We need a fingertip with a sense of touch for our dexterous robot hand: a tactile sensor that is also the grip surface and the end of the finger. Our customers run the hands themselves, day in, day out, and pay for the repairs. They need to know how hard the finger holds and when something starts to slip, so I want force in three directions at two separate points, one at the tip and one on the pad behind it. Two fingertips should hold 3.5 kg between them. The grip face must take 35 N anywhere, and a 10 N press should read true within 0.5 N. Fingers get slammed into tables, and that mustn't wreck the sensor. Expect dust, wiping down and the odd splash. What wears out should be replaceable without scrapping the electronics.

It goes on our existing finger link, which has a tongue 11.3 mm wide. Two 2 mm ISO 2338 pins cross the finger 8.2 mm apart: the one nearer the grip face is the pivot, and the hand's drive link works on the other. Link parts reach 4 mm ahead of the pins, the link's end is rounded about the pivot, and the link stays tongue-wide for 7 mm behind them. The knuckle closes 90 degrees. The link has a four-way flat-flex socket, 0.5 mm pitch, with 5 V at up to 20 mA and a serial line, in a bay running 20 mm back from the pivot. Keep it within 57 mm from pivot to nose, 20 mm wide and 23 mm high, or the fingers foul each other, and under 20 g, because the finger has to swing it fast.

We'll make about 600 a year. It's a premium product: good readings come before a low price, but don't waste money. We have a decent machine shop with printing, sheet and laser work, and suppliers for castings, plastic and rubber mouldings, springs and assembled circuit boards.

## Design

**What the finger asks for**

I measure x from the nose toward the knuckle, y across, and z from the nail side toward the grip face. The worst bending comes from 35 N at the nose. With the pivot 51.5 mm behind it, that is 35 × 51.5 = 1,800 N mm, and the second pin, 8.2 mm away, holds it with 1,800 / 8.2 = 220 N while the drive link stands square to the line between the pins. At other angles that force rises. In a pinch, 3.5 kg shared by two tips drags each one sideways with 34.3 / 2 = 17 N. So each sensing point has to read 35 N of press and 17 N of shear, and a slam must end on a hard stop.

**Where the force turns into a signal**

Strain gauges on metal flexures are the obvious choice. They creep little, but a flexure of, say, 2,400 N/mm moves only 0.015 mm at 35 N. A stop set at four times that load would need a gap of 0.06 mm, held through a stack of small parts, and there would be six bridges to wire.

A magnet held by rubber above a three-axis Hall chip reads all three directions at one point and moves far enough for a moulded stop. With the magnet cast straight into the skin, however, a press 8 mm to one side would hardly move it. I therefore put a rigid plate under each zone to gather the load, and stand each plate on four rubber pillars. One magnet hangs under each plate, over one chip.

The tip becomes a bulb with its crown at 19.8 mm, so that it touches first in a pinch. The shank behind it is 15 mm high. The chips sit at x = 13 and 33.

**The pillars set the scale**

Each pillar is 5 mm across and 2.5 mm high, in natural rubber of Shore 70A. With a shear modulus of about 1.7 MPa, four of them give 1.7 × 78.5 / 2.5 = 53 N/mm in shear. In pressing, bonded ends raise the modulus to about 7.6 MPa, which gives 240 N/mm. So 35 N sinks a plate 0.15 mm, and 17 N drags it 0.32 mm.

A ring on the carrier below surrounds the magnet's stem. Its bore stops shear after about 0.6 mm, near 32 N, and its top stops pressing after 0.5 mm, near 120 N. The magnet rests 1.2 mm above the chip, so 0.7 mm is left at the stop. I estimate 112 mT there, against the 120 mT the chip can read. A gap 0.05 mm short would use up that margin, so the tolerances have to be worked out.

Loads off the middle are harder. At the nose, 7 mm ahead of the front pillars, 35 N puts about 27 N on each front pillar and squeezes it 0.5 mm. At a corner of the shank plate one pillar takes about 36 N and gives 0.6 mm, a quarter of its height. The plate still clears its ring.

A plate that tilts swings its magnet sideways and also leans its field. The two effects oppose each other at the chip. The plates rock about the pillars' half height, and the magnet's centre lies 0.55 mm above that, where I expect the two to cancel. That saves a third chip for tilt.

Plates and carrier are injection moulded in PBT with 30% glass: stiff, non-magnetic and little changed by damp. None needs a side core, so simple moulds suit 600 a year.

**A skin that comes off**

The pad is one silicone moulding, 1 mm thick under its ribs, Shore 30A. Bonding it all over would seal well, but changing a worn pad would tear the plates off their pillars. Instead, six studs key it to the plates, and its hem hooks 0.5 mm under the carrier. Only the seam and a flange at the collar are glued, with a bead of silicone.

The skin also ties the plates together. I thin it to as little as 0.6 mm in a 3 mm band between them and a 2.2 mm band before the collar. About a tenth of one plate's shear should still reach the other. It is proportional, so calibrating both cells together takes it out.

The tread has an island and four closed ridges on the bulb, six S-shaped ribs on the shank, two on the nose and ten on each flank.

**The backbone and the knuckle**

A moulded backbone would need a tool with side cores for the pin holes, and would leave plastic eyes to wear on moving pins. At this volume I mill it from 6061-T6 bar and anodise it. The slot is 11.4 mm wide and its root lies 4.5 mm ahead of the pins. The cheeks are 2.8 mm thick.

The lower pin hole breaks into the rounded back edge, which leaves about 1.9 mm of bearing length at its shortest: 220 / (2 × 2 × 1.9) = 29 MPa. The pins see about 35 MPa in double shear. A narrow drive link at mid-slot would bend its pin with 110 × 5.7 = 630 N mm, or 800 MPa, so it needs a wider eye or a hardened pin. Its width and angles have to be asked of the buyer.

A pocket under the board makes room for components and removes about 4 g, without which the 20 g limit would be missed. Its floor is 2.2 mm thick along the shank. At the collar the moment is 35 × 44 = 1,540 N mm. If the floor carried that alone, with a section modulus of about 7.4 mm³, it would see 210 MPa, below the alloy's yield of about 275 MPa. The side walls bring it well down.

**Board and lead**

The FR4 board is 41.6 × 13.4 × 1 mm. The Hall chips are on top, and the microcontroller, regulator and socket are below. It turns six field readings into six forces on the spot, so four wires are enough.

Soldered wires would make a broken lead a board repair. I use a bought flat-flex jumper, pushed in through the collar. It passes between the pins, 4.7 mm from the pivot, so closing 90° takes up 4.7 × π/2 = 7.4 mm. A rolling loop of 3 mm radius in the link's bay supplies that, at 25 times the lead's thickness. A slit silicone sleeve seals the lead and backs its plug. A 1.25 mm vent under a membrane keeps air pressure from loading the skin.

**Assembly and repair**

1. Stick the membrane on the backbone and glue the magnets into the plates.
2. Glue the carrier to the tested board with hot melt, then bond on the pillars and the plates, in a jig.
3. Set this unit on the backbone by its two pegs. Drive three stainless M1.6 screws, two through holes in the bulb plate and one past a notch in the shank plate.
4. Push in the lead and its sleeve.
5. Stretch the pad on, press its studs home and seal the seam.
6. Load the pad a few times, zero it and calibrate both cells together.

For a new pad, cut the bead, pull the old one's studs out of the plates and repeat steps 5 and 6. The lead changes with the pad on.

For a torn pillar, take off the pad, pull out the sleeve and the lead, undo the three screws and lift out the sensing unit. Warm it gently until the carrier lets go of the board, then repeat steps 2 to 6 with a new carrier, pillars and plates with their magnets. That is a job for a workshop with the jig.

**Check against the brief**

- Pivot to nose, 57 mm: met, 51.5 mm.
- Width, 20 mm: met, about 18.2 mm over the flank ribs.
- Height, 23 mm: met, about 20.3 mm over the island.
- Mass, 20 g: not shown. I estimate 18 g, which leaves 2 g for the screens; weigh the first one with them.
- Fit on the link: met ahead of the pins, 4.5 − 0.2 (membrane) = 4.3 mm against 4 mm, and behind them, 5.2 mm of swing against 7 mm. The slot's 0.1 mm of play needs tolerances.
- 35 N anywhere: to be tested. The backbone holds it by calculation with the drive link square; the pins in bending wait for the drive link's sizes; the plates, the corner pillars with their bonds, and the carrier and board over the pocket need the test.
- 3.5 kg between two tips: 17 N lies within the shear range by calculation; grip on smooth objects is to be tested.
- 10 N within 0.5 N: missed by calculation with flat steel on the shank or the hand turned over since its zero, otherwise to be tested. I estimate 0.35 N, but a stiffer skin would make it worse. Turning over swings the Earth's 0.05 mT by 0.1 mT, or 0.1 / 0.3 = 0.3 N, which makes 0.65 N with the 0.35 N, so the firmware must correct for the hand's attitude.
- Slams: to be tested. The board and carrier bridge an 11 mm wide pocket under the shank's stop.
- 90° at the knuckle: met for the lead's length and bend; its room beside the drive link and its flex life are to be tested.
- 5 V, 20 mA: to be tested.
- Slip: not shown. Both cells read shear, but reading rate, noise and the rule that spots a slip have to be worked out.
- Dust, wiping and splashes: to be tested at the seam and sleeve.
- Repair: met for the lead, to be tested for the pillars. The pad comes off without touching the electronics, but pulling its studs loads the pillars' bonds, which is to be tested. With a permanent glue under the carrier, a torn pillar would scrap a good board. The hot melt there lets go with gentle heat, so the board can take a new carrier with pillars and plates. It covers about 460 mm², so 35 N along it makes 35 / 460 = 0.08 MPa, where hot melts commonly bear 1 MPa or more. Its hold under load and its release have to be tested. A dead chip still costs the whole glued sensing unit.
- Cost: not costed; to be priced for 600 a year before release.

I accept some limits. The skirts of the flanks, below the plates, don't sense. Rubber creeps, so the fingertip takes a new zero whenever the hand is open. Its drift within a long grip has yet to be measured and corrected. Nothing shields the chips, so steel or magnetic objects may shift the readings, and that needs a test too. Flat steel on the shank mirrors the magnet and adds about 0.4 mT at the chip; at some 0.3 mT per newton, that reads as 0.4 / 0.3 = 1.3 N. Each plate needs a soft-magnetic screen above its magnet, whose size and effect on the 112 mT and on the cancelling of tilt have to be worked out. Some field will still pass round its edge, so the 10 N press has to be tested on flat steel with the screen in place.

**Steel in the grip**

The model that follows doesn't have the screens. They hold up its release: without them the finger misreads steel.

design.py (build123d, millimetres) builds the pieces and their assembly, and ends with product, the parts list, where each made piece names the folder of its shop programs. Its other words: bodies: what moves as one, the first standing still; joins: how the copies of a body hold; joints: a tree, each at 0 in the pose drawn; springs: their two ends; cables: drawn only; order: each copy with the way it comes from, and how far; show: about six seconds of the product at work; stands: false if it is held, hung or bolted down; mounted: what a wall, door or bench holds; part_of: the larger machine; yearly: how many are made in a year; spec: the ratings, loads, sizes and flows of such a product; tools: tool points with their payload.

FILE: design.py
import functools
import math
from bisect import bisect

from build123d import *


# Tactile fingertip with two three-axis sensing points. x runs from the nose to the clevis, z from the nail side to the gripping face.
LENGTH, WIDTH, HEIGHT = 56, 17, 15
PAD_END = 44
CHINE_R, SHOULDER_R = 5.2, 2.4
SHANK = (WIDTH / 2, 0, CHINE_R, HEIGHT - SHOULDER_R, HEIGHT, WIDTH / 2 - CHINE_R, WIDTH / 2 - SHOULDER_R)
# Sections: x, half width, heights of back, chine, shoulder and crown, half widths of the flat back and the flat crown
ROWS = [(0, 0.4, 8.3, 8.6, 9.0, 9.3, 0.1, 0.1),
        (1, 4.4, 5.7, 7.8, 9.8, 12.1, 0.5, 1.0),
        (3, 6.4, 4.3, 7.3, 11.4, 15.8, 1.0, 1.0),
        (6, 7.8, 2.9, 7.0, 12.4, 18.2, 1.8, 0.7),
        (10, 8.4, 1.8, 6.7, 13.8, 19.6, 2.6, 0.7),
        (13.5, 8.5, 1.1, 6.3, 14.7, 19.8, 3.1, 0.7),
        (17, 8.5, 0.5, 5.8, 14.3, 18.7, 3.3, 0.9),
        (20, 8.5, 0.2, 5.4, 13.5, 16.5, 3.3, 2.8),
        (23, 8.5, 0.0, 5.2, 12.8, 15.2, 3.3, 5.6),
        (28, *SHANK),
        (PAD_END, *SHANK)]
LOFT_SECTIONS, LOFT_BUNCHING = 34, 9

# Seam between pad and backbone
SEAM_FRONT, SEAM_REAR, SEAM_STEP = 7.5, 5, 23.8
SEAM_TOP_R, SEAM_FOOT_R = 1.5, 0.8

# Clevis
SLOT_WIDTH, SLOT_ROOT, SLOT_R = 11.4, 47, 0.5
END_R, SLOT_BREAK = 1, 0.2
PIN_D, PIN_X, PIN_A, PIN_B = 2, 51.5, 11.7, 3.5  # 2 H7, for the hand's ISO 2338 pins: A is the pivot, B takes the drive link
PIN_CHAMFER, PIN_DEBURR = 0.25, 0.1

# Tread of the pad
ISLAND_X, ISLAND_HALF, ISLAND_R = (11, 17.8), (1.1, 1.9), (1, 1.3)  # front and rear
ISLAND_HEIGHT, ISLAND_EDGE_R = 0.45, 0.3
# Closed ridges: front, rear, half width, fullness at the front and at the rear, widening toward the rear
RIDGES = [(9.8, 18.6, 2.6, 3.5, 3.3, 0.2),
          (8.4, 20.0, 4.1, 3.2, 2.7, 0.1),
          (6.8, 21.5, 5.6, 3.1, 2.4, 0.1),
          (5.0, 23.3, 7.0, 3.1, 2.2, 0.1)]
RIDGE_SIZE, RIDGE_SECTIONS = (0.8, 0.45), 48  # width and height
WAVE_X, WAVE_PITCH, WAVES = 25.4, 3.1, 6
WAVE_HALF = [(-0.4, -1.7), (-0.6, -3.5), (-0.4, -5.1), (0.2, -6.2), (0.9, -7)]  # x, y from its middle
WAVE_SIZE = (1.5, 0.8)  # width and height
NOSE_RIBS = [[(0, 15), (4.5, 14.7), (6.2, 14.5)],
             [(0, 12.2), (4.5, 11.9), (6.7, 11.9)]]  # y, z
BULB_RIBS = [[(6.3, 12.6), (9.3, 12), (12.5, 10.3), (14.4, 8.2)],
             [(7.9, 15.2), (11, 14.8), (14.1, 12.7), (16.7, 8.3)],
             [(13.6, 16.4), (16.1, 15.2), (18.2, 12.2), (19.2, 8.5)],
             [(20, 14.1), (22, 12.8), (23.9, 9.7), (24.8, 6.1)]]  # x, z
SHANK_RIB = [(25.2, 13), (26.7, 11.2), (27.9, 8.3), (28.3, 5.8)]  # x, z
SHANK_RIB_PITCH, SHANK_RIBS = 2.9, 6
FLANK_HEAD, FLANK_TAIL = (1.3, 0.65), (0.8, 0.25)  # width and height
RIB_ROOT, RIB_FULLNESS, RIB_SPANS = 0.2, 2.4, 15

# Skin. It is not glued to the plates: studs key it to them, and thin bands free the plates from each other and from the collar.
# It carries a tenth of one plate's shear over to the other, in proportion; the calibration of both cells together takes that out.
SKIN, BAND_SKIN, BAND_R = 1, 0.6, 0.3
END_HEM, END_HEM_Z = 0.8, 12.3  # the flange that is bonded to the collar
KEY_D, KEY_H, KEY_GRIP, BULB_KEY_Z = 3.5, 0.9, 0.1, 15.5

# Sensing cells: a plate, bonded to four rubber pillars, carries a magnet above a Hall chip.
# With the skin, a cell takes 60 N/mm along the finger, 52 across it and 270 in pressing: it reads shear to 31 N and more,
# and the rated 35 N squeezes the pillars 5 %, or 13 % under a loaded edge. The field is 58 mT at rest and 112 at the stop.
# A plate rocks about the pillars' half height. The magnet lies where its swing and its lean then cancel at the chip,
# so that a press of 10 N anywhere on the plate reads true within 0.35 N in all three axes.
CELL_X = {"bulb": 13, "shank": 33}
PILLAR_D, PILLAR_H = 5, 2.5  # Shore 70A
PILLAR_GRID = {"bulb": (-6, 6.4, 4.1), "shank": (-5.3, 5.3, 4.3)}  # front, rear and side, from the magnet
PRESS_TRAVEL, SHEAR_TRAVEL = 0.5, 0.6  # to the stops
ROCK = 3  # degrees, under the rated load on a plate's edge
SPIGOT_D, SPIGOT_H, SPIGOT_HOLE, SPIGOT_DEPTH = 2, 0.7, 2.1, 1.8
MAGNET_D, MAGNET_H, MAGNET_PLAY, MAGNET_EDGE, AIR_GAP = 2, 1, 0.1, 0.15, 1.2
CHIP_SIDE, CHIP_H = 3, 0.9  # QFN-16
STEM_D, BOSS_D, PLATE, WEB, DRAFT, LEAD_IN = 3.6, 5.2, 1.2, 0.9, 1, 0.3
BULB_PLATE_END, APRON_X, APRON_DROP = 22, 3, 1.5  # the apron backs the nose
SHANK_PLATE_LENGTH, SHANK_PLATE_END_R = 16, 0.6

# Carrier
DECK, CARRIER_R, CARRIER_END, CARRIER_CORNER_R, ROOT_R = 0.8, 7.3, 43.7, 2, 0.2
RING_BORE, RING_D = 4.9, 6.5  # stops for the stem
BULB_SCREW, REAR_SCREW = (11.6, 4.9), (41.9, 1.5)  # one on each flank of the bulb, one at the collar
SCREW_D, SCREW_LENGTH, SCREW_HOLE, SCREW_TIP = 1.6, 5, 1.8, 0.15
SCREW_HEAD_D, SCREW_HEAD_H = 3.2, 1.3  # ISO 7045 M1.6
DRIVER_HOLE = KEY_D  # the screws' heads pass the plates
PEGS, PEG_D, PEG_H, PEG_HOLE, PEG_DEPTH = [(3.8, 0), (41.6, 4.6)], 1.4, 2, 1.6, 1.5

# Inside of the backbone
BOW_X = 8.8  # centre of the round front of hem, pocket, board and carrier
HEM_R, FRONT_POCKET_R, POCKET_R, CORNER_R = 6.8, 3.2, 5.5, 1.6
FRONT_FLOOR, MAIN_FLOOR, POCKET_X = 5.2, 2.2, (16, 39.5)
TAP_DEPTH, TAP_DRILL_D, TAP_DRILL_DEPTH = 3.8, 1.25, 4.4
LEAD_Y, LEAD_BORE, SLEEVE_SEAT, SLEEVE_DEPTH = -2.8, 3, 4, 1.6
VENT_Z, VENT_D, MEMBRANE_D, MEMBRANE = 10.9, 1.25, 3, 0.2

# Board and lead
BOARD, BOARD_PLAY = 1, 0.1
SOCKET_SIZE, SOCKET_X, SOCKET_DEPTH, SOCKET_PLAY = (3, 4, 1), 43.3, 1.9, 0.05  # for flat flex of 0.5 pitch, its mouth at SOCKET_X
LEAD_WIDTH, LEAD, LEAD_PITCH = 2.5, 0.12, 0.5  # four-way flat flex
PLUG_LENGTH, PLUG_H, PLUG_X = 4, 0.3, 60.5  # its stiffened ends
SLEEVE_D, SLEEVE_LENGTH, SLEEVE_SLIT = 4.3, 1.5, 0.2
LOOP_R, LOOP_ROLL = 3, 4  # the lead's rolling loop in the hand's finger link

SEAT_Z = SEAM_FRONT
BOARD_TOP = SEAT_Z + BOARD
DECK_Z = BOARD_TOP + DECK
PLATE_Z = DECK_Z + PILLAR_H
PIVOT_Z = DECK_Z + PILLAR_H / 2
MAGNET_Z = BOARD_TOP + CHIP_H + AIR_GAP
LEAD_Z = SEAT_Z - SOCKET_SIZE[2] / 2
SLEEVE_X = SLOT_ROOT - SLEEVE_DEPTH
BULB_SCREWS = [(BULB_SCREW[0], side * BULB_SCREW[1]) for side in (-1, 1)]
SCREWS = [*BULB_SCREWS, REAR_SCREW]
PILLARS = {cell: [(front, -side), (rear, side), (front, side), (rear, -side)] for cell, (front, rear, side) in PILLAR_GRID.items()}
PILLAR_SPOTS = {cell: [(x + a, b) for a, b in PILLARS[cell]] for cell, x in CELL_X.items()}
BANDS = [(BULB_PLATE_END, CELL_X["shank"] - SHANK_PLATE_LENGTH / 2), (CELL_X["shank"] + SHANK_PLATE_LENGTH / 2, PAD_END - END_HEM)]

UP = (Align.CENTER, Align.CENTER, Align.MIN)
DOWN = (Align.CENTER, Align.CENTER, Align.MAX)


def row_at(x, inset=0):
    """The sizes of the section at x, on smooth curves through ROWS; inset: of the form that lies so far under the skin."""
    if inset:
        turns = [math.pi * k / 40 for k in range(41)]
        near = [(row_at(x + inset * math.cos(t)), inset * math.sin(t)) for t in turns]
        half, back, crown = min(r[0] - d for r, d in near), max(r[1] + d for r, d in near), min(r[4] - d for r, d in near)
        _, _, chine, shoulder, _, flat_back, flat_crown = row_at(x - inset * math.exp((inset - x) / BOW_X))
        return half, back, chine, min(shoulder, crown - 0.2), crown, flat_back, flat_crown
    knots, u = [math.sqrt(r[0]) for r in ROWS], math.sqrt(min(max(x, 0), PAD_END))
    k = min(bisect(knots, u), len(ROWS) - 1) - 1
    h = knots[k + 1] - knots[k]
    t = (u - knots[k]) / h

    def slope(i, c):
        p, q = ((ROWS[j + 1][c] - ROWS[j][c]) / (knots[j + 1] - knots[j]) for j in (max(i - 1, 0), min(i, len(ROWS) - 2)))
        return 2 * p * q / (p + q) if p * q > 0 else 0

    return [(1 - t) ** 2 * ((1 + 2 * t) * ROWS[k][c] + t * h * slope(k, c))
            + t * t * ((3 - 2 * t) * ROWS[k + 1][c] + (t - 1) * h * slope(k + 1, c)) for c in range(1, 8)]


def section(x, inset):
    """Flat back, flanks and crown, joined by quarter ellipses."""
    half, back, chine, shoulder, crown, flat_back, flat_crown = row_at(x, inset)
    near = [(flat_back, back), (half, back), (half, chine), (half, shoulder), (half, crown), (flat_crown, crown)]
    corners = [Vector(x, y, z) for y, z in near] + [Vector(x, -y, z) for y, z in near[::-1]]
    edges = []
    for k in range(0, 12, 3):
        edges += [Edge.make_line(corners[k - 1], corners[k]), Edge.make_bezier(*corners[k:k + 3], weights=[1, math.sqrt(0.5), 1])]
    return Face(Wire(edges))


@functools.cache
def form(inset=0):
    """The finger from nose to collar, lofted through sections that close up toward the nose."""
    run = math.sqrt((PAD_END - inset + LOFT_BUNCHING) ** 2 - LOFT_BUNCHING ** 2)
    stations = [inset + math.hypot(run * k / LOFT_SECTIONS, LOFT_BUNCHING) - LOFT_BUNCHING for k in range(LOFT_SECTIONS + 1)]
    with BuildPart() as body:
        loft([section(x, inset) for x in stations])
    return body.part


def beyond_skin(p):
    """Above 0 outside the finger's form, below 0 inside it."""
    half, back, chine, shoulder, crown, flat_back, flat_crown = row_at(p.X)
    flat, rise = (flat_back, (chine - p.Z) / (chine - back)) if p.Z < chine else (flat_crown, max(p.Z - shoulder, 0) / (crown - shoulder))
    return math.hypot(max(abs(p.Y) - flat, 0) / (half - flat), rise) - 1


def on_skin(outside, inside):
    """The point of the skin between two points, and its normal."""
    outside, inside = Vector(outside), Vector(inside)
    for _ in range(24):
        middle = (outside + inside) / 2
        outside, inside = (middle, inside) if beyond_skin(middle) > 0 else (outside, middle)
    steps = [Vector(0.01, 0, 0), Vector(0, 0.01, 0), Vector(0, 0, 0.01)]
    return middle, Vector(*(beyond_skin(middle + d) - beyond_skin(middle - d) for d in steps)).normalized()


def from_above(x, y):
    return on_skin((x, y, 2 * HEIGHT), (x, y, DECK_Z))


def from_side(x, z):
    return on_skin((x, -WIDTH, z), (x, 0, z))


def from_front(y, z):
    return on_skin((0, y, z), (ISLAND_X[0], y, z))


def squarish(angle, fullness):
    """A point of the unit superellipse: fullness 2 is a circle, more is squarer."""
    u, v = math.cos(math.radians(angle)), math.sin(math.radians(angle))
    r = (abs(u) ** fullness + abs(v) ** fullness) ** (1 / fullness)
    return u / r, v / r


def rib_section(spot, way, width, height):
    """An arch across the rib's way, rooted in the skin near spot."""
    inward = (Vector(max(spot.X, BOW_X), 0, DECK_Z) - spot).normalized()
    normal = on_skin(spot - inward, spot + inward)[1]
    spot, normal = on_skin(spot + normal, spot - normal)
    plane = Plane(spot - normal * RIB_ROOT, x_dir=normal.cross(way), z_dir=way - normal * way.dot(normal))
    arch = [plane.from_local_coords((u * width / 2, v * height)) for u, v in (squarish(a, RIB_FULLNESS) for a in range(0, 181, 30))]
    keel = plane.from_local_coords((0, -height / 2))
    crest = Edge.make_spline(arch, parameters=list(range(len(arch))))
    return Wire([crest, Edge.make_line(arch[-1], keel), Edge.make_line(keel, arch[0])])


def rib(line, project, head, tail):
    """A rib with round ends: a plane line is projected on the skin; width and height run from head to tail."""
    drawn = Edge.make_spline([Vector(p) for p in line])
    path = Edge.make_spline([project(*tuple(drawn @ (k / 16))[:2])[0] for k in range(17)])
    tip = [(math.cos(math.radians(a)), math.sin(math.radians(a))) for a in (6, 25, 46, 68)]
    stations = [(0, -out, size) for out, size in tip] + [(k / RIB_SPANS, 0, 1) for k in range(RIB_SPANS + 1)] + [(1, out, size) for out, size in tip[::-1]]
    sections = []
    for along, out, size in stations:
        width, height = (a + (b - a) * along for a, b in zip(head, tail))
        way = path % along
        sections.append(rib_section(path @ along + way * out * width / 2, way, size * width, size * (height + RIB_ROOT)))
    return Solid.make_loft(sections)


def ridge(front, rear, half, full_front, full_rear, widening):
    """A closed ridge on the bulb."""
    plan = [squarish(a, full_front if 90 < a < 270 else full_rear) for a in range(0, 360, 10)]
    path = Edge.make_spline([from_above((front + rear + (rear - front) * u) / 2, half * v * (1 + widening * u))[0] for u, v in plan], periodic=True)
    width, height = RIDGE_SIZE
    sections = [rib_section(path @ (k / RIDGE_SECTIONS), path % (k / RIDGE_SECTIONS), width, height + RIB_ROOT) for k in range(RIDGE_SECTIONS)]
    return Solid.make_loft(sections + sections[:1])


def island():
    """The flat patch in the middle of the ridges; its top follows the crown."""
    (front, rear), (front_half, rear_half) = ISLAND_X, ISLAND_HALF
    crown = [from_above(x, 0) for x in (front - ISLAND_EDGE_R, (front + rear) / 2, rear + ISLAND_EDGE_R)]
    with BuildPart() as patch:
        with BuildSketch(Plane.XY.offset(HEIGHT)) as plan:
            Polygon((front, -front_half), (rear, -rear_half), (rear, rear_half), (front, front_half), align=None)
            fillet(plan.vertices().group_by(Axis.X)[-1], ISLAND_R[1])
            fillet(plan.vertices().group_by(Axis.X)[0], ISLAND_R[0])
        extrude(amount=HEIGHT)
        with BuildSketch(Plane.XZ):
            with BuildLine():
                top = ThreePointArc([(p.X + n.X * ISLAND_HEIGHT, p.Z + n.Z * ISLAND_HEIGHT) for p, n in crown])
                Polyline(top @ 1, ((top @ 1).X, 0), ((top @ 0).X, 0), top @ 0)
            make_face()
        extrude(amount=WIDTH, both=True, mode=Mode.INTERSECT)
        fillet(patch.faces().sort_by(Axis.Z)[-1].edges(), ISLAND_EDGE_R)
    return patch.part


@functools.cache
def treaded_form():
    """The finger's form with all its ribs."""
    wave = [*WAVE_HALF[::-1], (0, 0), *((-x, -y) for x, y in WAVE_HALF)]
    waves = [rib([(WAVE_X + k * WAVE_PITCH + x, y) for x, y in wave], from_above, WAVE_SIZE, WAVE_SIZE) for k in range(WAVES)]
    nose = [rib([*((-y, z) for y, z in half[:0:-1]), *half], from_front, WAVE_SIZE, WAVE_SIZE) for half in NOSE_RIBS]
    lines = BULB_RIBS + [[(x + k * SHANK_RIB_PITCH, z) for x, z in SHANK_RIB] for k in range(SHANK_RIBS)]
    flank = [rib(line, from_side, FLANK_HEAD, FLANK_TAIL) for line in lines]
    far_flank = [r.mirror(Plane.XZ) for r in flank]
    tread = [island(), *(ridge(*sizes) for sizes in RIDGES), *waves, *nose, *flank, *far_flank]
    with BuildPart() as body:
        add(form())
        add(tread)
    return body.part


def pad_side():
    """Seen from the flank: all that lies on the pad's side of the seam."""
    with BuildSketch(Plane.XZ) as side:
        Polygon((-WIDTH, SEAM_FRONT), (SEAM_STEP, SEAM_FRONT), (SEAM_STEP, SEAM_REAR), (PAD_END, SEAM_REAR),
                (PAD_END, 3 * HEIGHT), (-WIDTH, 3 * HEIGHT), align=None)
        foot, top = side.vertices().filter_by_position(Axis.X, SEAM_STEP - 1, SEAM_STEP + 1).sort_by(Axis.Y)
        fillet(top, SEAM_TOP_R)
        fillet(side.vertices().sort_by_distance(foot)[0], SEAM_FOOT_R)
    return side.sketch


def boat(radius, end, z=0, corner=0):
    """A plan with a round front about BOW_X and a square rear at end."""
    with BuildSketch() as plan:
        with BuildLine():
            ThreePointArc((BOW_X, radius), (BOW_X - radius, 0), (BOW_X, -radius))
            Polyline((BOW_X, -radius), (end, -radius), (end, radius), (BOW_X, radius))
        make_face()
        if corner:
            fillet(plan.vertices().group_by(Axis.X)[-1], corner)
    return Plane.XY.offset(z) * plan.sketch


def main_pocket():
    """The room for the parts under the board, with the socket's bay beside the rear screw."""
    (front, rear), bay = POCKET_X, 2 * LEAD_Y + POCKET_R
    with BuildSketch() as plan:
        Polygon((front, -POCKET_R), (PAD_END, -POCKET_R), (PAD_END, bay), (rear, bay), (rear, POCKET_R), (front, POCKET_R), align=None)
        fillet(plan.vertices(), CORNER_R)
    return Plane.XY.offset(MAIN_FLOOR) * plan.sketch


def collar_section():
    with BuildSketch() as collar:
        Rectangle(WIDTH, HEIGHT, align=(Align.CENTER, Align.MIN))
        fillet(collar.vertices().group_by(Axis.Y)[0], CHINE_R)
        fillet(collar.vertices().group_by(Axis.Y)[-1], SHOULDER_R)
    return Plane.YZ.offset(PAD_END) * collar.sketch


def pad_seat():
    """The opening of the pad's hem, which lies round the backbone's waist and the board, and of its flange at the collar."""
    with BuildPart() as seat:
        extrude(boat(HEM_R, PAD_END, BOARD_TOP), amount=BOARD_TOP - SEAM_REAR + SKIN, dir=(0, 0, -1))
        with Locations((PAD_END - END_HEM / 2, 0, BOARD_TOP)):
            Box(END_HEM, 2 * HEM_R, END_HEM_Z - BOARD_TOP, align=UP)
        extrude(pad_side(), amount=WIDTH, both=True, mode=Mode.INTERSECT)
    return seat.part


def band(front, rear):
    """A groove inside the skin, over the gripping face and down both flanks."""
    with BuildPart() as groove:
        with Locations(((front + rear) / 2, 0, DECK_Z)):
            Box(rear - front, WIDTH - 2 * BAND_SKIN, HEIGHT - BAND_SKIN - DECK_Z, align=UP)
        fillet(groove.edges().filter_by(Axis.X).group_by(Axis.Z)[-1], SHOULDER_R - BAND_SKIN)
        fillet([edge for end in groove.faces().filter_by(Plane.YZ) for edge in end.edges().sort_by(Axis.Z)[1:]], BAND_R)
    return groove.part


def key():
    """A stud inside the skin, a little thicker than its hole in the plate."""
    with BuildPart() as stud:
        Cylinder((KEY_D + KEY_GRIP) / 2, HEIGHT / 2, align=UP)
        chamfer(stud.edges().sort_by(Axis.Z)[0], LEAD_IN)
    return stud.part


def pad_room():
    """The hollow of the pad above its hem."""
    with BuildPart() as room:
        add(form(SKIN))
        with Locations((0, 0, BOARD_TOP)):
            Box(PAD_END - END_HEM, 2 * WIDTH, HEIGHT, align=(Align.MIN, Align.CENTER, Align.MIN), mode=Mode.INTERSECT)
        add([band(*ends) for ends in BANDS])
        with Locations([(x, y, BULB_KEY_Z) for x, y in BULB_SCREWS] + [(x, y, HEIGHT - SKIN - KEY_H) for x, y in PILLAR_SPOTS["shank"]]):
            add(key(), mode=Mode.SUBTRACT)
    return room.part


def make_pad():
    """The ribbed silicone skin, Shore 30A. Its hem hooks under the carrier, and only its seam is bonded."""
    with BuildPart() as pad:
        add(treaded_form())
        extrude(pad_side(), amount=WIDTH, both=True, mode=Mode.INTERSECT)
        add(pad_seat(), mode=Mode.SUBTRACT)
        add(pad_room(), mode=Mode.SUBTRACT)
    return pad.part


def make_clevis():
    """Collar and cheeks."""
    with BuildPart() as clevis:
        extrude(collar_section(), amount=LENGTH - PAD_END, dir=(1, 0, 0))
        fillet(clevis.faces().sort_by(Axis.X)[-1].edges(), END_R)
        with BuildSketch(Plane.XY.offset(-END_R)):
            with Locations((LENGTH, 0)):
                RectangleRounded(2 * (LENGTH - SLOT_ROOT), SLOT_WIDTH, SLOT_R)
        extrude(amount=HEIGHT + 2 * END_R, mode=Mode.SUBTRACT)
        walls = clevis.faces().filter_by(Plane.XZ).filter_by_position(Axis.Y, -SLOT_WIDTH / 2 - SLOT_R, SLOT_WIDTH / 2 + SLOT_R)
        chamfer([wall.edges().sort_by(Axis.X)[-1] for wall in walls], SLOT_BREAK)
        with BuildSketch(Plane.XZ):
            with Locations((PIN_X, PIN_A), (PIN_X, PIN_B)):
                Circle(PIN_D / 2)
        extrude(amount=WIDTH, both=True, mode=Mode.SUBTRACT)
        for side in (1, -1):
            for z in (PIN_A, PIN_B):
                with Locations(Plane((PIN_X, side * (pin_mouth(z) - PIN_CHAMFER), z), z_dir=(0, side, 0))):
                    Cone(PIN_D / 2, PIN_D, PIN_D / 2, align=UP, mode=Mode.SUBTRACT)
                with Locations(Plane((PIN_X, side * (SLOT_WIDTH / 2 + PIN_DEBURR), z), z_dir=(0, -side, 0))):
                    Cone(PIN_D / 2, PIN_D, PIN_D / 2, align=UP, mode=Mode.SUBTRACT)
    return clevis.part


def pin_mouth(z):
    """Half the clevis's width at the height of a pin."""
    return WIDTH / 2 - CHINE_R + math.sqrt(CHINE_R ** 2 - max(CHINE_R - z, 0) ** 2)


def make_backbone():
    """The nail side, with the flat seat of the board on top and the clevis at its end."""
    with BuildPart() as backbone:
        add(form())
        extrude(pad_side(), amount=WIDTH, both=True, mode=Mode.SUBTRACT)
        add(make_clevis())
        with Locations((PAD_END, 0, SEAT_Z)):  # the waist behind the pad's skirts
            Box(PAD_END - POCKET_X[0], 2 * HEM_R, SEAT_Z - SEAM_REAR, align=(Align.MAX, Align.CENTER, Align.MAX))
        extrude(boat(FRONT_POCKET_R, POCKET_X[0], FRONT_FLOOR), amount=SEAT_Z - FRONT_FLOOR, dir=(0, 0, 1), mode=Mode.SUBTRACT)
        extrude(main_pocket(), amount=SEAT_Z - MAIN_FLOOR, dir=(0, 0, 1), mode=Mode.SUBTRACT)
        with Locations([(x, y, SEAT_Z) for x, y in SCREWS]):  # M1.6
            Cylinder(SCREW_D / 2, TAP_DEPTH, align=DOWN, mode=Mode.SUBTRACT)
            Cylinder(TAP_DRILL_D / 2, TAP_DRILL_DEPTH, align=DOWN, mode=Mode.SUBTRACT)
        with Locations([(x, y, SEAT_Z) for x, y in PEGS]):
            CounterSinkHole(PEG_HOLE / 2, PEG_HOLE / 2 + LEAD_IN, PEG_DEPTH, 90)
        with Locations(Plane((SLOT_ROOT, LEAD_Y, LEAD_Z), z_dir=(1, 0, 0))):  # the lead's way and the sleeve's seat
            Cylinder(LEAD_BORE / 2, SLOT_ROOT - PAD_END + CORNER_R, align=DOWN, mode=Mode.SUBTRACT)
            Cylinder(SLEEVE_SEAT / 2, SLEEVE_DEPTH, align=DOWN, mode=Mode.SUBTRACT)
            Cone(SLEEVE_SEAT / 2, SLEEVE_SEAT / 2 + LEAD_IN, LEAD_IN, align=DOWN, mode=Mode.SUBTRACT)
        with Locations(Plane((SLOT_ROOT, LEAD_Y, VENT_Z), z_dir=(1, 0, 0))):  # the vent of the room under the skin
            Cylinder(VENT_D / 2, SLOT_ROOT - PAD_END, align=DOWN, mode=Mode.SUBTRACT)
    return backbone.part


def make_carrier():
    """The deck that the pillars stand on. It lies on the board alone, holds the pad's hem down and stops both plates."""
    with BuildPart() as carrier:
        extrude(boat(CARRIER_R, CARRIER_END, BOARD_TOP, CARRIER_CORNER_R), amount=DECK, dir=(0, 0, 1))
        chamfer(carrier.faces().sort_by(Axis.Z)[-1].edges(), LEAD_IN)
        with Locations([(x, 0, DECK_Z) for x in CELL_X.values()]):
            Cylinder(RING_D / 2, PILLAR_H - PRESS_TRAVEL, align=UP)
        deck = carrier.faces().filter_by(Plane.XY).sort_by(Axis.Z)[1]
        fillet([edge for wire in deck.inner_wires() for edge in wire.edges()], ROOT_R)
        with Locations([(x, y, BOARD_TOP) for x, y in PEGS]):
            Cylinder(PEG_D / 2, PEG_H, align=DOWN)
        chamfer(carrier.edges().group_by(Axis.Z)[0], LEAD_IN)
        with Locations([(x, 0, DECK_Z) for x in CELL_X.values()]):
            Hole(RING_BORE / 2)
        with Locations([(x, y, DECK_Z) for spots in PILLAR_SPOTS.values() for x, y in spots]):
            CounterSinkHole(SPIGOT_HOLE / 2, SPIGOT_HOLE / 2 + LEAD_IN, DECK, 90)
        with Locations([(x, y, DECK_Z) for x, y in SCREWS]):
            Hole(SCREW_HOLE / 2)
    return carrier.part


def drafted_post(d, height):
    with BuildPart() as post:
        Cone(d / 2, d / 2 + height * math.tan(math.radians(DRAFT)), height, align=UP)
    return post.part


def magnet_stem():
    """The stem under a plate, with the magnet's pocket in its tip."""
    with BuildPart() as stem:
        with Locations((0, 0, MAGNET_Z - PLATE_Z)):
            add(drafted_post(STEM_D, PLATE_Z - MAGNET_Z))
        with Locations(Plane((0, 0, MAGNET_Z - PLATE_Z), z_dir=(0, 0, -1))):
            CounterSinkHole((MAGNET_D + MAGNET_PLAY) / 2, (MAGNET_D + MAGNET_PLAY) / 2 + MAGNET_EDGE, MAGNET_H, 90)
    return stem.part


def shank_slab():
    """The shank plate's outer form, which fills the skin from flank to flank."""
    with BuildPart() as slab:
        Box(SHANK_PLATE_LENGTH, WIDTH - 2 * SKIN, HEIGHT - SKIN - PLATE_Z, align=UP)
        fillet(slab.edges().filter_by(Axis.X).group_by(Axis.Z)[-1], SHOULDER_R - SKIN)
        fillet([edge for end in slab.faces().filter_by(Plane.YZ) for edge in end.edges().sort_by(Axis.Z)[1:]], SHANK_PLATE_END_R)
    return slab.part


def make_shank_plate():
    """Gathers the load of the six wavy ribs. Four holes take the pillars below and the skin's studs above, and a notch passes the rear screw."""
    with BuildPart() as plate:
        add(shank_slab())
        add(magnet_stem())
        with Locations(Plane.XY.reverse()), Locations(PILLARS["shank"]):
            CounterSinkHole(SPIGOT_HOLE / 2, SPIGOT_HOLE / 2 + LEAD_IN, counter_sink_angle=90)
        with Locations([(x, y, HEIGHT - SKIN - PLATE_Z) for x, y in PILLARS["shank"]]):
            Cylinder(KEY_D / 2, KEY_H, align=DOWN, mode=Mode.SUBTRACT)
        with Locations((REAR_SCREW[0] - CELL_X["shank"], REAR_SCREW[1])):
            Hole(DRIVER_HOLE / 2)
    return plate.part


def over_bulb_rim(end):
    """About the bulb's cell, all that lies above the plate's rim, which drops to the apron at the nose."""
    apron = APRON_X - CELL_X["bulb"]
    with BuildPart() as above:
        with BuildSketch(Plane.XZ):
            Polygon((-PAD_END, -APRON_DROP), (apron, -APRON_DROP), (apron + APRON_DROP, 0), (end - CELL_X["bulb"], 0),
                    (end - CELL_X["bulb"], 2 * HEIGHT), (-PAD_END, 2 * HEIGHT), align=None)
        extrude(amount=2 * WIDTH, both=True)
    return above.part


def bulb_dome(inset, end):
    """The bulb's form so far under the skin, above the plate's rim and about its cell."""
    with BuildPart() as dome:
        with Locations((-CELL_X["bulb"], 0, -PLATE_Z)):
            add(form(inset))
        add(over_bulb_rim(end), mode=Mode.INTERSECT)
    return dome.part


def bulb_hollow():
    """The hollow under the bulb plate, less its stem, pillar bosses and webs."""
    reach = HEIGHT / 2
    with BuildPart() as hollow:
        add(bulb_dome(SKIN + PLATE, CELL_X["bulb"] + PILLAR_GRID["bulb"][1]))
        with Locations((0, 0, MAGNET_Z - PLATE_Z)):
            add(drafted_post(STEM_D, reach + PLATE_Z - MAGNET_Z), mode=Mode.SUBTRACT)
        with Locations(PILLARS["bulb"]):
            add(drafted_post(BOSS_D, reach), mode=Mode.SUBTRACT)
        for x, y in PILLARS["bulb"]:
            with BuildSketch(), Locations((x / 2, y / 2)):
                Rectangle(math.hypot(x, y), WEB, rotation=math.degrees(math.atan2(y, x)))
            extrude(amount=reach, taper=-DRAFT, mode=Mode.SUBTRACT)
    return hollow.part


def make_bulb_plate():
    """A ribbed shell that backs the bulb and both nose ribs. Its two holes pass the screws, take a gripper's pins and then the skin's studs."""
    with BuildPart() as plate:
        add(bulb_dome(SKIN, BULB_PLATE_END))
        add(bulb_hollow(), mode=Mode.SUBTRACT)
        add(magnet_stem())
        with Locations(Plane.XY.reverse()), Locations(PILLARS["bulb"]):
            CounterSinkHole(SPIGOT_HOLE / 2, SPIGOT_HOLE / 2 + LEAD_IN, SPIGOT_DEPTH, 90)
        with Locations([(x - CELL_X["bulb"], y) for x, y in BULB_SCREWS]):
            Hole(DRIVER_HOLE / 2)
    return plate.part


def make_pillar():
    """The cell's spring and bearing, alike either way up. Its flat ends are bonded to carrier and plate, and its spigots centre it."""
    with BuildPart() as pillar:
        with Locations((0, 0, -SPIGOT_H)):
            Cylinder(SPIGOT_D / 2, PILLAR_H + 2 * SPIGOT_H, align=UP)
        chamfer(pillar.edges().filter_by(GeomType.CIRCLE), LEAD_IN)
        Cylinder(PILLAR_D / 2, PILLAR_H, align=UP)
    return pillar.part


def make_board():
    """Two Hall chips on top; microcontroller, regulator, surge protection and socket below."""
    with BuildPart() as board:
        extrude(boat(HEM_R - BOARD_PLAY, CARRIER_END, 0, CORNER_R), amount=BOARD, dir=(0, 0, 1))
        for spots, d in ((SCREWS, SCREW_HOLE), (PEGS, PEG_HOLE)):
            with Locations(spots):
                Hole(d / 2)
    return board.part


def make_hall_chip():
    with BuildPart() as chip:
        Box(CHIP_SIDE, CHIP_SIDE, CHIP_H, align=UP)
    return chip.part


def make_magnet():
    with BuildPart() as magnet:
        Cylinder(MAGNET_D / 2, MAGNET_H, align=UP)
        chamfer(magnet.edges().filter_by(GeomType.CIRCLE), MAGNET_EDGE)
    return magnet.part


def make_screw():
    with BuildPart() as screw:
        Cylinder(SCREW_HEAD_D / 2, SCREW_HEAD_H, align=UP)
        fillet(screw.edges().sort_by(Axis.Z)[-1], SCREW_HEAD_H / 2)
        Cylinder(SCREW_D / 2, SCREW_LENGTH, align=DOWN)
        chamfer(screw.edges().sort_by(Axis.Z)[0], SCREW_TIP)
        with Locations((0, 0, SCREW_HEAD_H)), PolarLocations(0, 2, angular_range=180):
            Box(SCREW_D, SCREW_D / 4, SCREW_HEAD_H / 2, align=DOWN, mode=Mode.SUBTRACT)
    return screw.part


def make_sleeve():
    """Slit from one side, it is slipped onto the lead. Its seat squeezes the slit shut, and it backs the plug against a pull."""
    with BuildPart() as sleeve:
        Cylinder(SLEEVE_D / 2, SLEEVE_LENGTH, align=UP)
        with Locations((0, -LEAD_WIDTH / 2)):
            Box(SLEEVE_SLIT, SLEEVE_D, SLEEVE_LENGTH, align=(Align.CENTER, Align.MIN, Align.MIN), mode=Mode.SUBTRACT)
    return sleeve.part


def make_membrane():
    """Lets air through the vent, and keeps dust and water out."""
    with BuildPart() as membrane:
        Cylinder(MEMBRANE_D / 2, MEMBRANE, align=UP)
    return membrane.part


def make_socket():
    """The lead is pushed into it through the collar."""
    mouth = (Align.MAX, Align.CENTER, Align.CENTER)
    with BuildPart() as socket:
        Box(*SOCKET_SIZE, align=mouth)
        Box(SOCKET_DEPTH, LEAD_WIDTH + SOCKET_PLAY, PLUG_H, align=mouth, mode=Mode.SUBTRACT)
    return socket.part


def make_plug():
    """A stiffened end of the lead, with contacts on one face only, so that it can't be reversed."""
    with BuildPart() as plug:
        Box(PLUG_LENGTH, LEAD_WIDTH, PLUG_H, align=(Align.MAX, Align.CENTER, Align.CENTER))
        chamfer(plug.edges().filter_by(Axis.Z).group_by(Axis.X)[0], LEAD_IN)
    return plug.part


if __name__ == "__main__":
    pillar, chip, magnet, screw, plug = make_pillar(), make_hall_chip(), make_magnet(), make_screw(), make_plug()
    assembly = Compound(children=[
        Location((0, 0, 0)) * make_backbone(),  # Backbone-1
        Location((0, 0, 0)) * make_pad(),  # Pad-1
        Location((0, 0, SEAT_Z)) * make_board(),  # Board-1
        *[Location((x, 0, BOARD_TOP)) * chip for x in CELL_X.values()],  # Hall chip
        Location((SOCKET_X, LEAD_Y, LEAD_Z)) * make_socket(),  # Socket-1
        Location((0, 0, 0)) * make_carrier(),  # Carrier-1
        *[Location((x, y, DECK_Z)) * screw for x, y in SCREWS],  # Screw
        *[Location((x, y, DECK_Z)) * pillar for spots in PILLAR_SPOTS.values() for x, y in spots],  # Pillar
        Location((CELL_X["bulb"], 0, PLATE_Z)) * make_bulb_plate(),  # Bulb plate-1
        Location((CELL_X["shank"], 0, PLATE_Z)) * make_shank_plate(),  # Shank plate-1
        *[Location((x, 0, MAGNET_Z)) * magnet for x in CELL_X.values()],  # Magnet
        Location((SLEEVE_X, LEAD_Y, LEAD_Z), (0, 90, 0)) * make_sleeve(),  # Cable sleeve-1
        Location((SLOT_ROOT, LEAD_Y, VENT_Z), (0, 90, 0)) * make_membrane(),  # Vent membrane-1
        Location((PLUG_X, LEAD_Y, LEAD_Z + 2 * LOOP_R)) * plug,  # Plug-1
        Location((SOCKET_X - SOCKET_DEPTH + PLUG_LENGTH, LEAD_Y, LEAD_Z)) * plug,  # Plug-2
    ])

# The knuckle belongs to the hand: pin A is its pivot, and the hand's drive link on pin B swings and holds the fingertip.
screws = [f"Screw-{k + 1}" for k in range(len(SCREWS))]
bodies = {"finger link": ["Plug-1"],
          "fingertip": ["Backbone-1", "Pad-1", "Board-1", "Hall chip-1", "Hall chip-2", "Socket-1", "Carrier-1", *screws,
                        "Plug-2", "Cable sleeve-1", "Vent membrane-1"]}
joints = [{"name": "knuckle", "type": "hinge", "on": "finger link", "moves": "fingertip", "at": [PIN_X, 0, PIN_A], "axis": [0, 1, 0],
           "range": [0, 90], "hosted": True, "holds_by": "load"}]
springs = []
# Each plate floats on its pillars, which yield along the finger, across it and toward the chip, and let it roll and pitch; the ring ends the three travels.
for n, (cell, x) in enumerate(CELL_X.items()):
    pillars, plate = [f"Pillar-{4 * n + k}" for k in (1, 2, 3, 4)], f"{cell} plate"
    bodies |= {f"{cell} pillars along": pillars[:2], f"{cell} pillars across": pillars[2:], plate: [f"{plate.capitalize()}-1", f"Magnet-{n + 1}"]}
    chain = ["fingertip", f"{cell} pillars along", f"{cell} pillars across", plate]
    shear = {"slide": [-SHEAR_TRAVEL, SHEAR_TRAVEL], "turn": [-ROCK, ROCK]}
    ways = [("shear x", "turn-slide", [1, 0, 0], shear), ("shear y", "turn-slide", [0, 1, 0], shear), ("press", "slide", [0, 0, -1], [0, PRESS_TRAVEL])]
    joints += [{"name": f"{cell} {name}", "type": kind, "on": chain[k], "moves": chain[k + 1], "at": [x, 0, PIVOT_Z], "axis": axis, "range": travel, "holds_by": "load"}
               for k, (name, kind, axis, travel) in enumerate(ways)]
    springs += [{"copy": name, "from": ["fingertip", [*spot, DECK_Z]], "to": [plate, [*spot, PLATE_Z]]} for name, spot in zip(pillars, PILLAR_SPOTS[cell])]

# The lead lies flat between the pins, 4.7 from pin A's axis and 2.4 clear of pin B, beside the drive link. It only bends across its thickness:
# closing winds 7.4 more of it round the finger link's eye, and the loop in the link rolls half as far, at 25 times the lead's thickness.
# It is plugged in from outside and can be changed with the pad on
lead = {"d": LEAD, "finish": "#8a5a1e plastic",
        "through": [["fingertip", [SLEEVE_X, LEAD_Y, LEAD_Z], [1, 0, 0]],
                    ["fingertip", [PIN_X - LEAD_PITCH, LEAD_Y, LEAD_Z], [1, 0, 0]],
                    ["finger link", [PIN_X + LEAD_PITCH, LEAD_Y, LEAD_Z], [1, 0, 0]],
                    ["finger link", [PLUG_X + LOOP_ROLL, LEAD_Y, LEAD_Z], [1, 0, 0]],
                    ["finger link", [PLUG_X + LOOP_ROLL + LOOP_R, LEAD_Y, LEAD_Z + LOOP_R], [0, 0, 1]],
                    ["finger link", [PLUG_X + LOOP_ROLL, LEAD_Y, LEAD_Z + 2 * LOOP_R], [-1, 0, 0]],
                    ["finger link", [PLUG_X, LEAD_Y, LEAD_Z + 2 * LOOP_R], [-1, 0, 0]]]}


def grip(press, along, across):
    """Both plates under one load, as shares of their travels; they lean the way they are dragged."""
    moves = {"press": press * PRESS_TRAVEL, "shear x.slide": along * SHEAR_TRAVEL, "shear y.slide": across * SHEAR_TRAVEL,
             "shear x.turn": -across * ROCK / 2, "shear y.turn": along * ROCK / 2}
    return {f"{cell} {name}": value for cell in CELL_X for name, value in moves.items()}


product = {
    "name": "Tactile fingertip with two three-axis sensing points",
    "yearly": 600,
    "part_of": "dexterous robot hand",
    "stands": False,
    "mounted": ["Plug-1"],
    "pieces": {
        "Backbone": {"folder": "backbone", "material": "aluminium 6061-T6", "finish": "brushed aluminium"},  # clear anodised
        "Pad": {"folder": "pad", "material": "silicone", "finish": "#4a4a4a rubber"},
        "Carrier": {"folder": "carrier", "material": "PBT-GF30", "finish": "black plastic"},
        "Bulb plate": {"folder": "bulb_plate", "material": "PBT-GF30", "finish": "#e4dfd0 plastic"},
        "Shank plate": {"folder": "shank_plate", "material": "PBT-GF30", "finish": "#e4dfd0 plastic"},
        "Pillar": {"folder": "pillar", "material": "rubber NR", "finish": "black rubber"},
        "Board": {"folder": "board", "material": "FR4", "finish": "green plastic"},
        "Cable sleeve": {"folder": "cable_sleeve", "material": "silicone", "finish": "black rubber"},
        "Hall chip": {"bought": "MLX90395 three-axis Hall sensor, 120 mT, 3.3 V, QFN-16 3 x 3", "finish": "black plastic", "material": "epoxy", "grams": 0.02},
        "Magnet": {"bought": f"MAGNET {MAGNET_D}x{MAGNET_H}"},  # N35, north toward the chip
        "Screw": {"bought": f"ISO7045 M{SCREW_D}x{SCREW_LENGTH}", "material": "stainless steel 316", "finish": "stainless steel"},  # A4, not magnetic; 0.04 N m, with a locking patch
        "Socket": {"bought": "push-in FPC socket, 4 poles, 0.5 mm pitch, 50 V 0.5 A", "finish": "white plastic", "material": "PA6", "grams": 0.02},
        "Plug": {"bought": "plug end of a polyimide flat flex jumper, 4 poles, 0.5 mm pitch, 40 long, 50 V 0.5 A", "finish": "#8a5a1e plastic", "material": "PET", "grams": 0.01},
        "Vent membrane": {"bought": "self-adhesive vent membrane on a polyester ring, 3 mm", "finish": "#9a9a9a plastic", "material": "PET", "grams": 0.002},
    },
    "bodies": bodies,
    # Each pillar's flat ends are bonded to carrier and plate with cyanoacrylate, in a jig, without preload: these are the ends under "springs"
    "joins": [["Pad-1", "Carrier-1", "snap"], ["Pad-1", "Backbone-1", "glue"],
              ["Carrier-1", "Board-1", "glue"],
              ["Hall chip-1", "Board-1", "solder"], ["Hall chip-2", "Board-1", "solder"], ["Socket-1", "Board-1", "solder"],
              ["Magnet-1", "Bulb plate-1", "glue"], ["Magnet-2", "Shank plate-1", "glue"],
              ["Plug-2", "Socket-1", "press"], ["Cable sleeve-1", "Backbone-1", "press"], ["Vent membrane-1", "Backbone-1", "glue"]],
    "joints": joints,
    "springs": springs,
    # Supply: 5 V, 20 mA at most, from the hand on ways 1 and 2 of the lead; the board's regulator makes 3.3 V of it.
    # Both Hall chips hang on the microcontroller's I2C bus, on the board. Forces go to the hand on way 3, commands and firmware come on way 4.
    # The microcontroller turns six fields into six forces, corrects them by the chips' temperature, and takes a new zero whenever the hand is open.
    # The fingertip has no motor, brake or stop button: the hand stops closing on overload or on loss of data.
    "cables": [lead],
    "tools": [{"on": "Pad-1", "at": [CELL_X["bulb"], 0, row_at(CELL_X["bulb"])[4] + ISLAND_HEIGHT], "payload_kg": 3.5}],
    "order": [
        {"put": ["Backbone-1"]},
        {"put": ["Vent membrane-1"], "from": [1, 0, 0], "travel": 15},
        {"group": "bulb cell", "steps": [{"put": ["Bulb plate-1"]}, {"put": ["Magnet-1"], "from": [0, 0, -1], "travel": 5}]},
        {"group": "shank cell", "steps": [{"put": ["Shank plate-1"]}, {"put": ["Magnet-2"], "from": [0, 0, -1], "travel": 5}]},
        {"group": "sensing unit", "steps": [
            {"put": ["Board-1"]},
            {"put": ["Socket-1"], "from": [0, 0, -1], "travel": 5},
            {"put": ["Hall chip-1", "Hall chip-2"], "from": [0, 0, 1], "travel": 5},
            {"put": ["Carrier-1"], "from": [0, 0, 1], "travel": 8},
            {"put": [f"Pillar-{k}" for k in range(1, 9)], "from": [0, 0, 1], "travel": 8},
            {"put": ["@bulb cell"], "from": [0, 0, 1], "travel": 10},
            {"put": ["@shank cell"], "from": [0, 0, 1], "travel": 10}]},
        {"put": ["@sensing unit"], "from": [0, 0, 1], "travel": 12},
        {"put": screws, "from": [0, 0, 1], "travel": 18},
        {"put": ["Plug-2"], "from": [1, 0, 0], "travel": 18},
        {"put": ["Cable sleeve-1"], "from": [1, 0, 0], "travel": 15},
        {"put": ["Pad-1"], "from": [0, 0, 1], "travel": 18},
        {"put": ["Plug-1"], "from": [1, 0, 0], "travel": 8},  # the lead's free end, into the socket of the hand's finger link
    ],
    "show": [{"move": {"knuckle": 60}, "seconds": 1.5},
             {"move": {"knuckle": 65, **grip(0.6, 0, 0)}, "seconds": 0.7},
             {"move": grip(0.25, 0.9, 0), "seconds": 0.5},
             {"move": grip(0.25, -0.9, 0), "seconds": 0.6},
             {"move": grip(0.25, 0, 0.9), "seconds": 0.5},
             {"move": grip(0.25, 0, -0.9), "seconds": 0.6},
             {"move": {"knuckle": 60, **grip(0, 0, 0)}, "seconds": 0.5},
             {"move": {"knuckle": 0}, "seconds": 1.3}],
    # The size runs to the end of the lead's plug; without its lead the fingertip is LENGTH long.
    "spec": {"size": [PLUG_X, None, None], "grams": 18, "volts": 5, "watts": 0.1,
             "loads": [{"on": "Bulb plate-1", "newtons": 35, "way": [0, 0, -1]}, {"on": "Shank plate-1", "newtons": 35, "way": [0, 0, -1]}]},
}
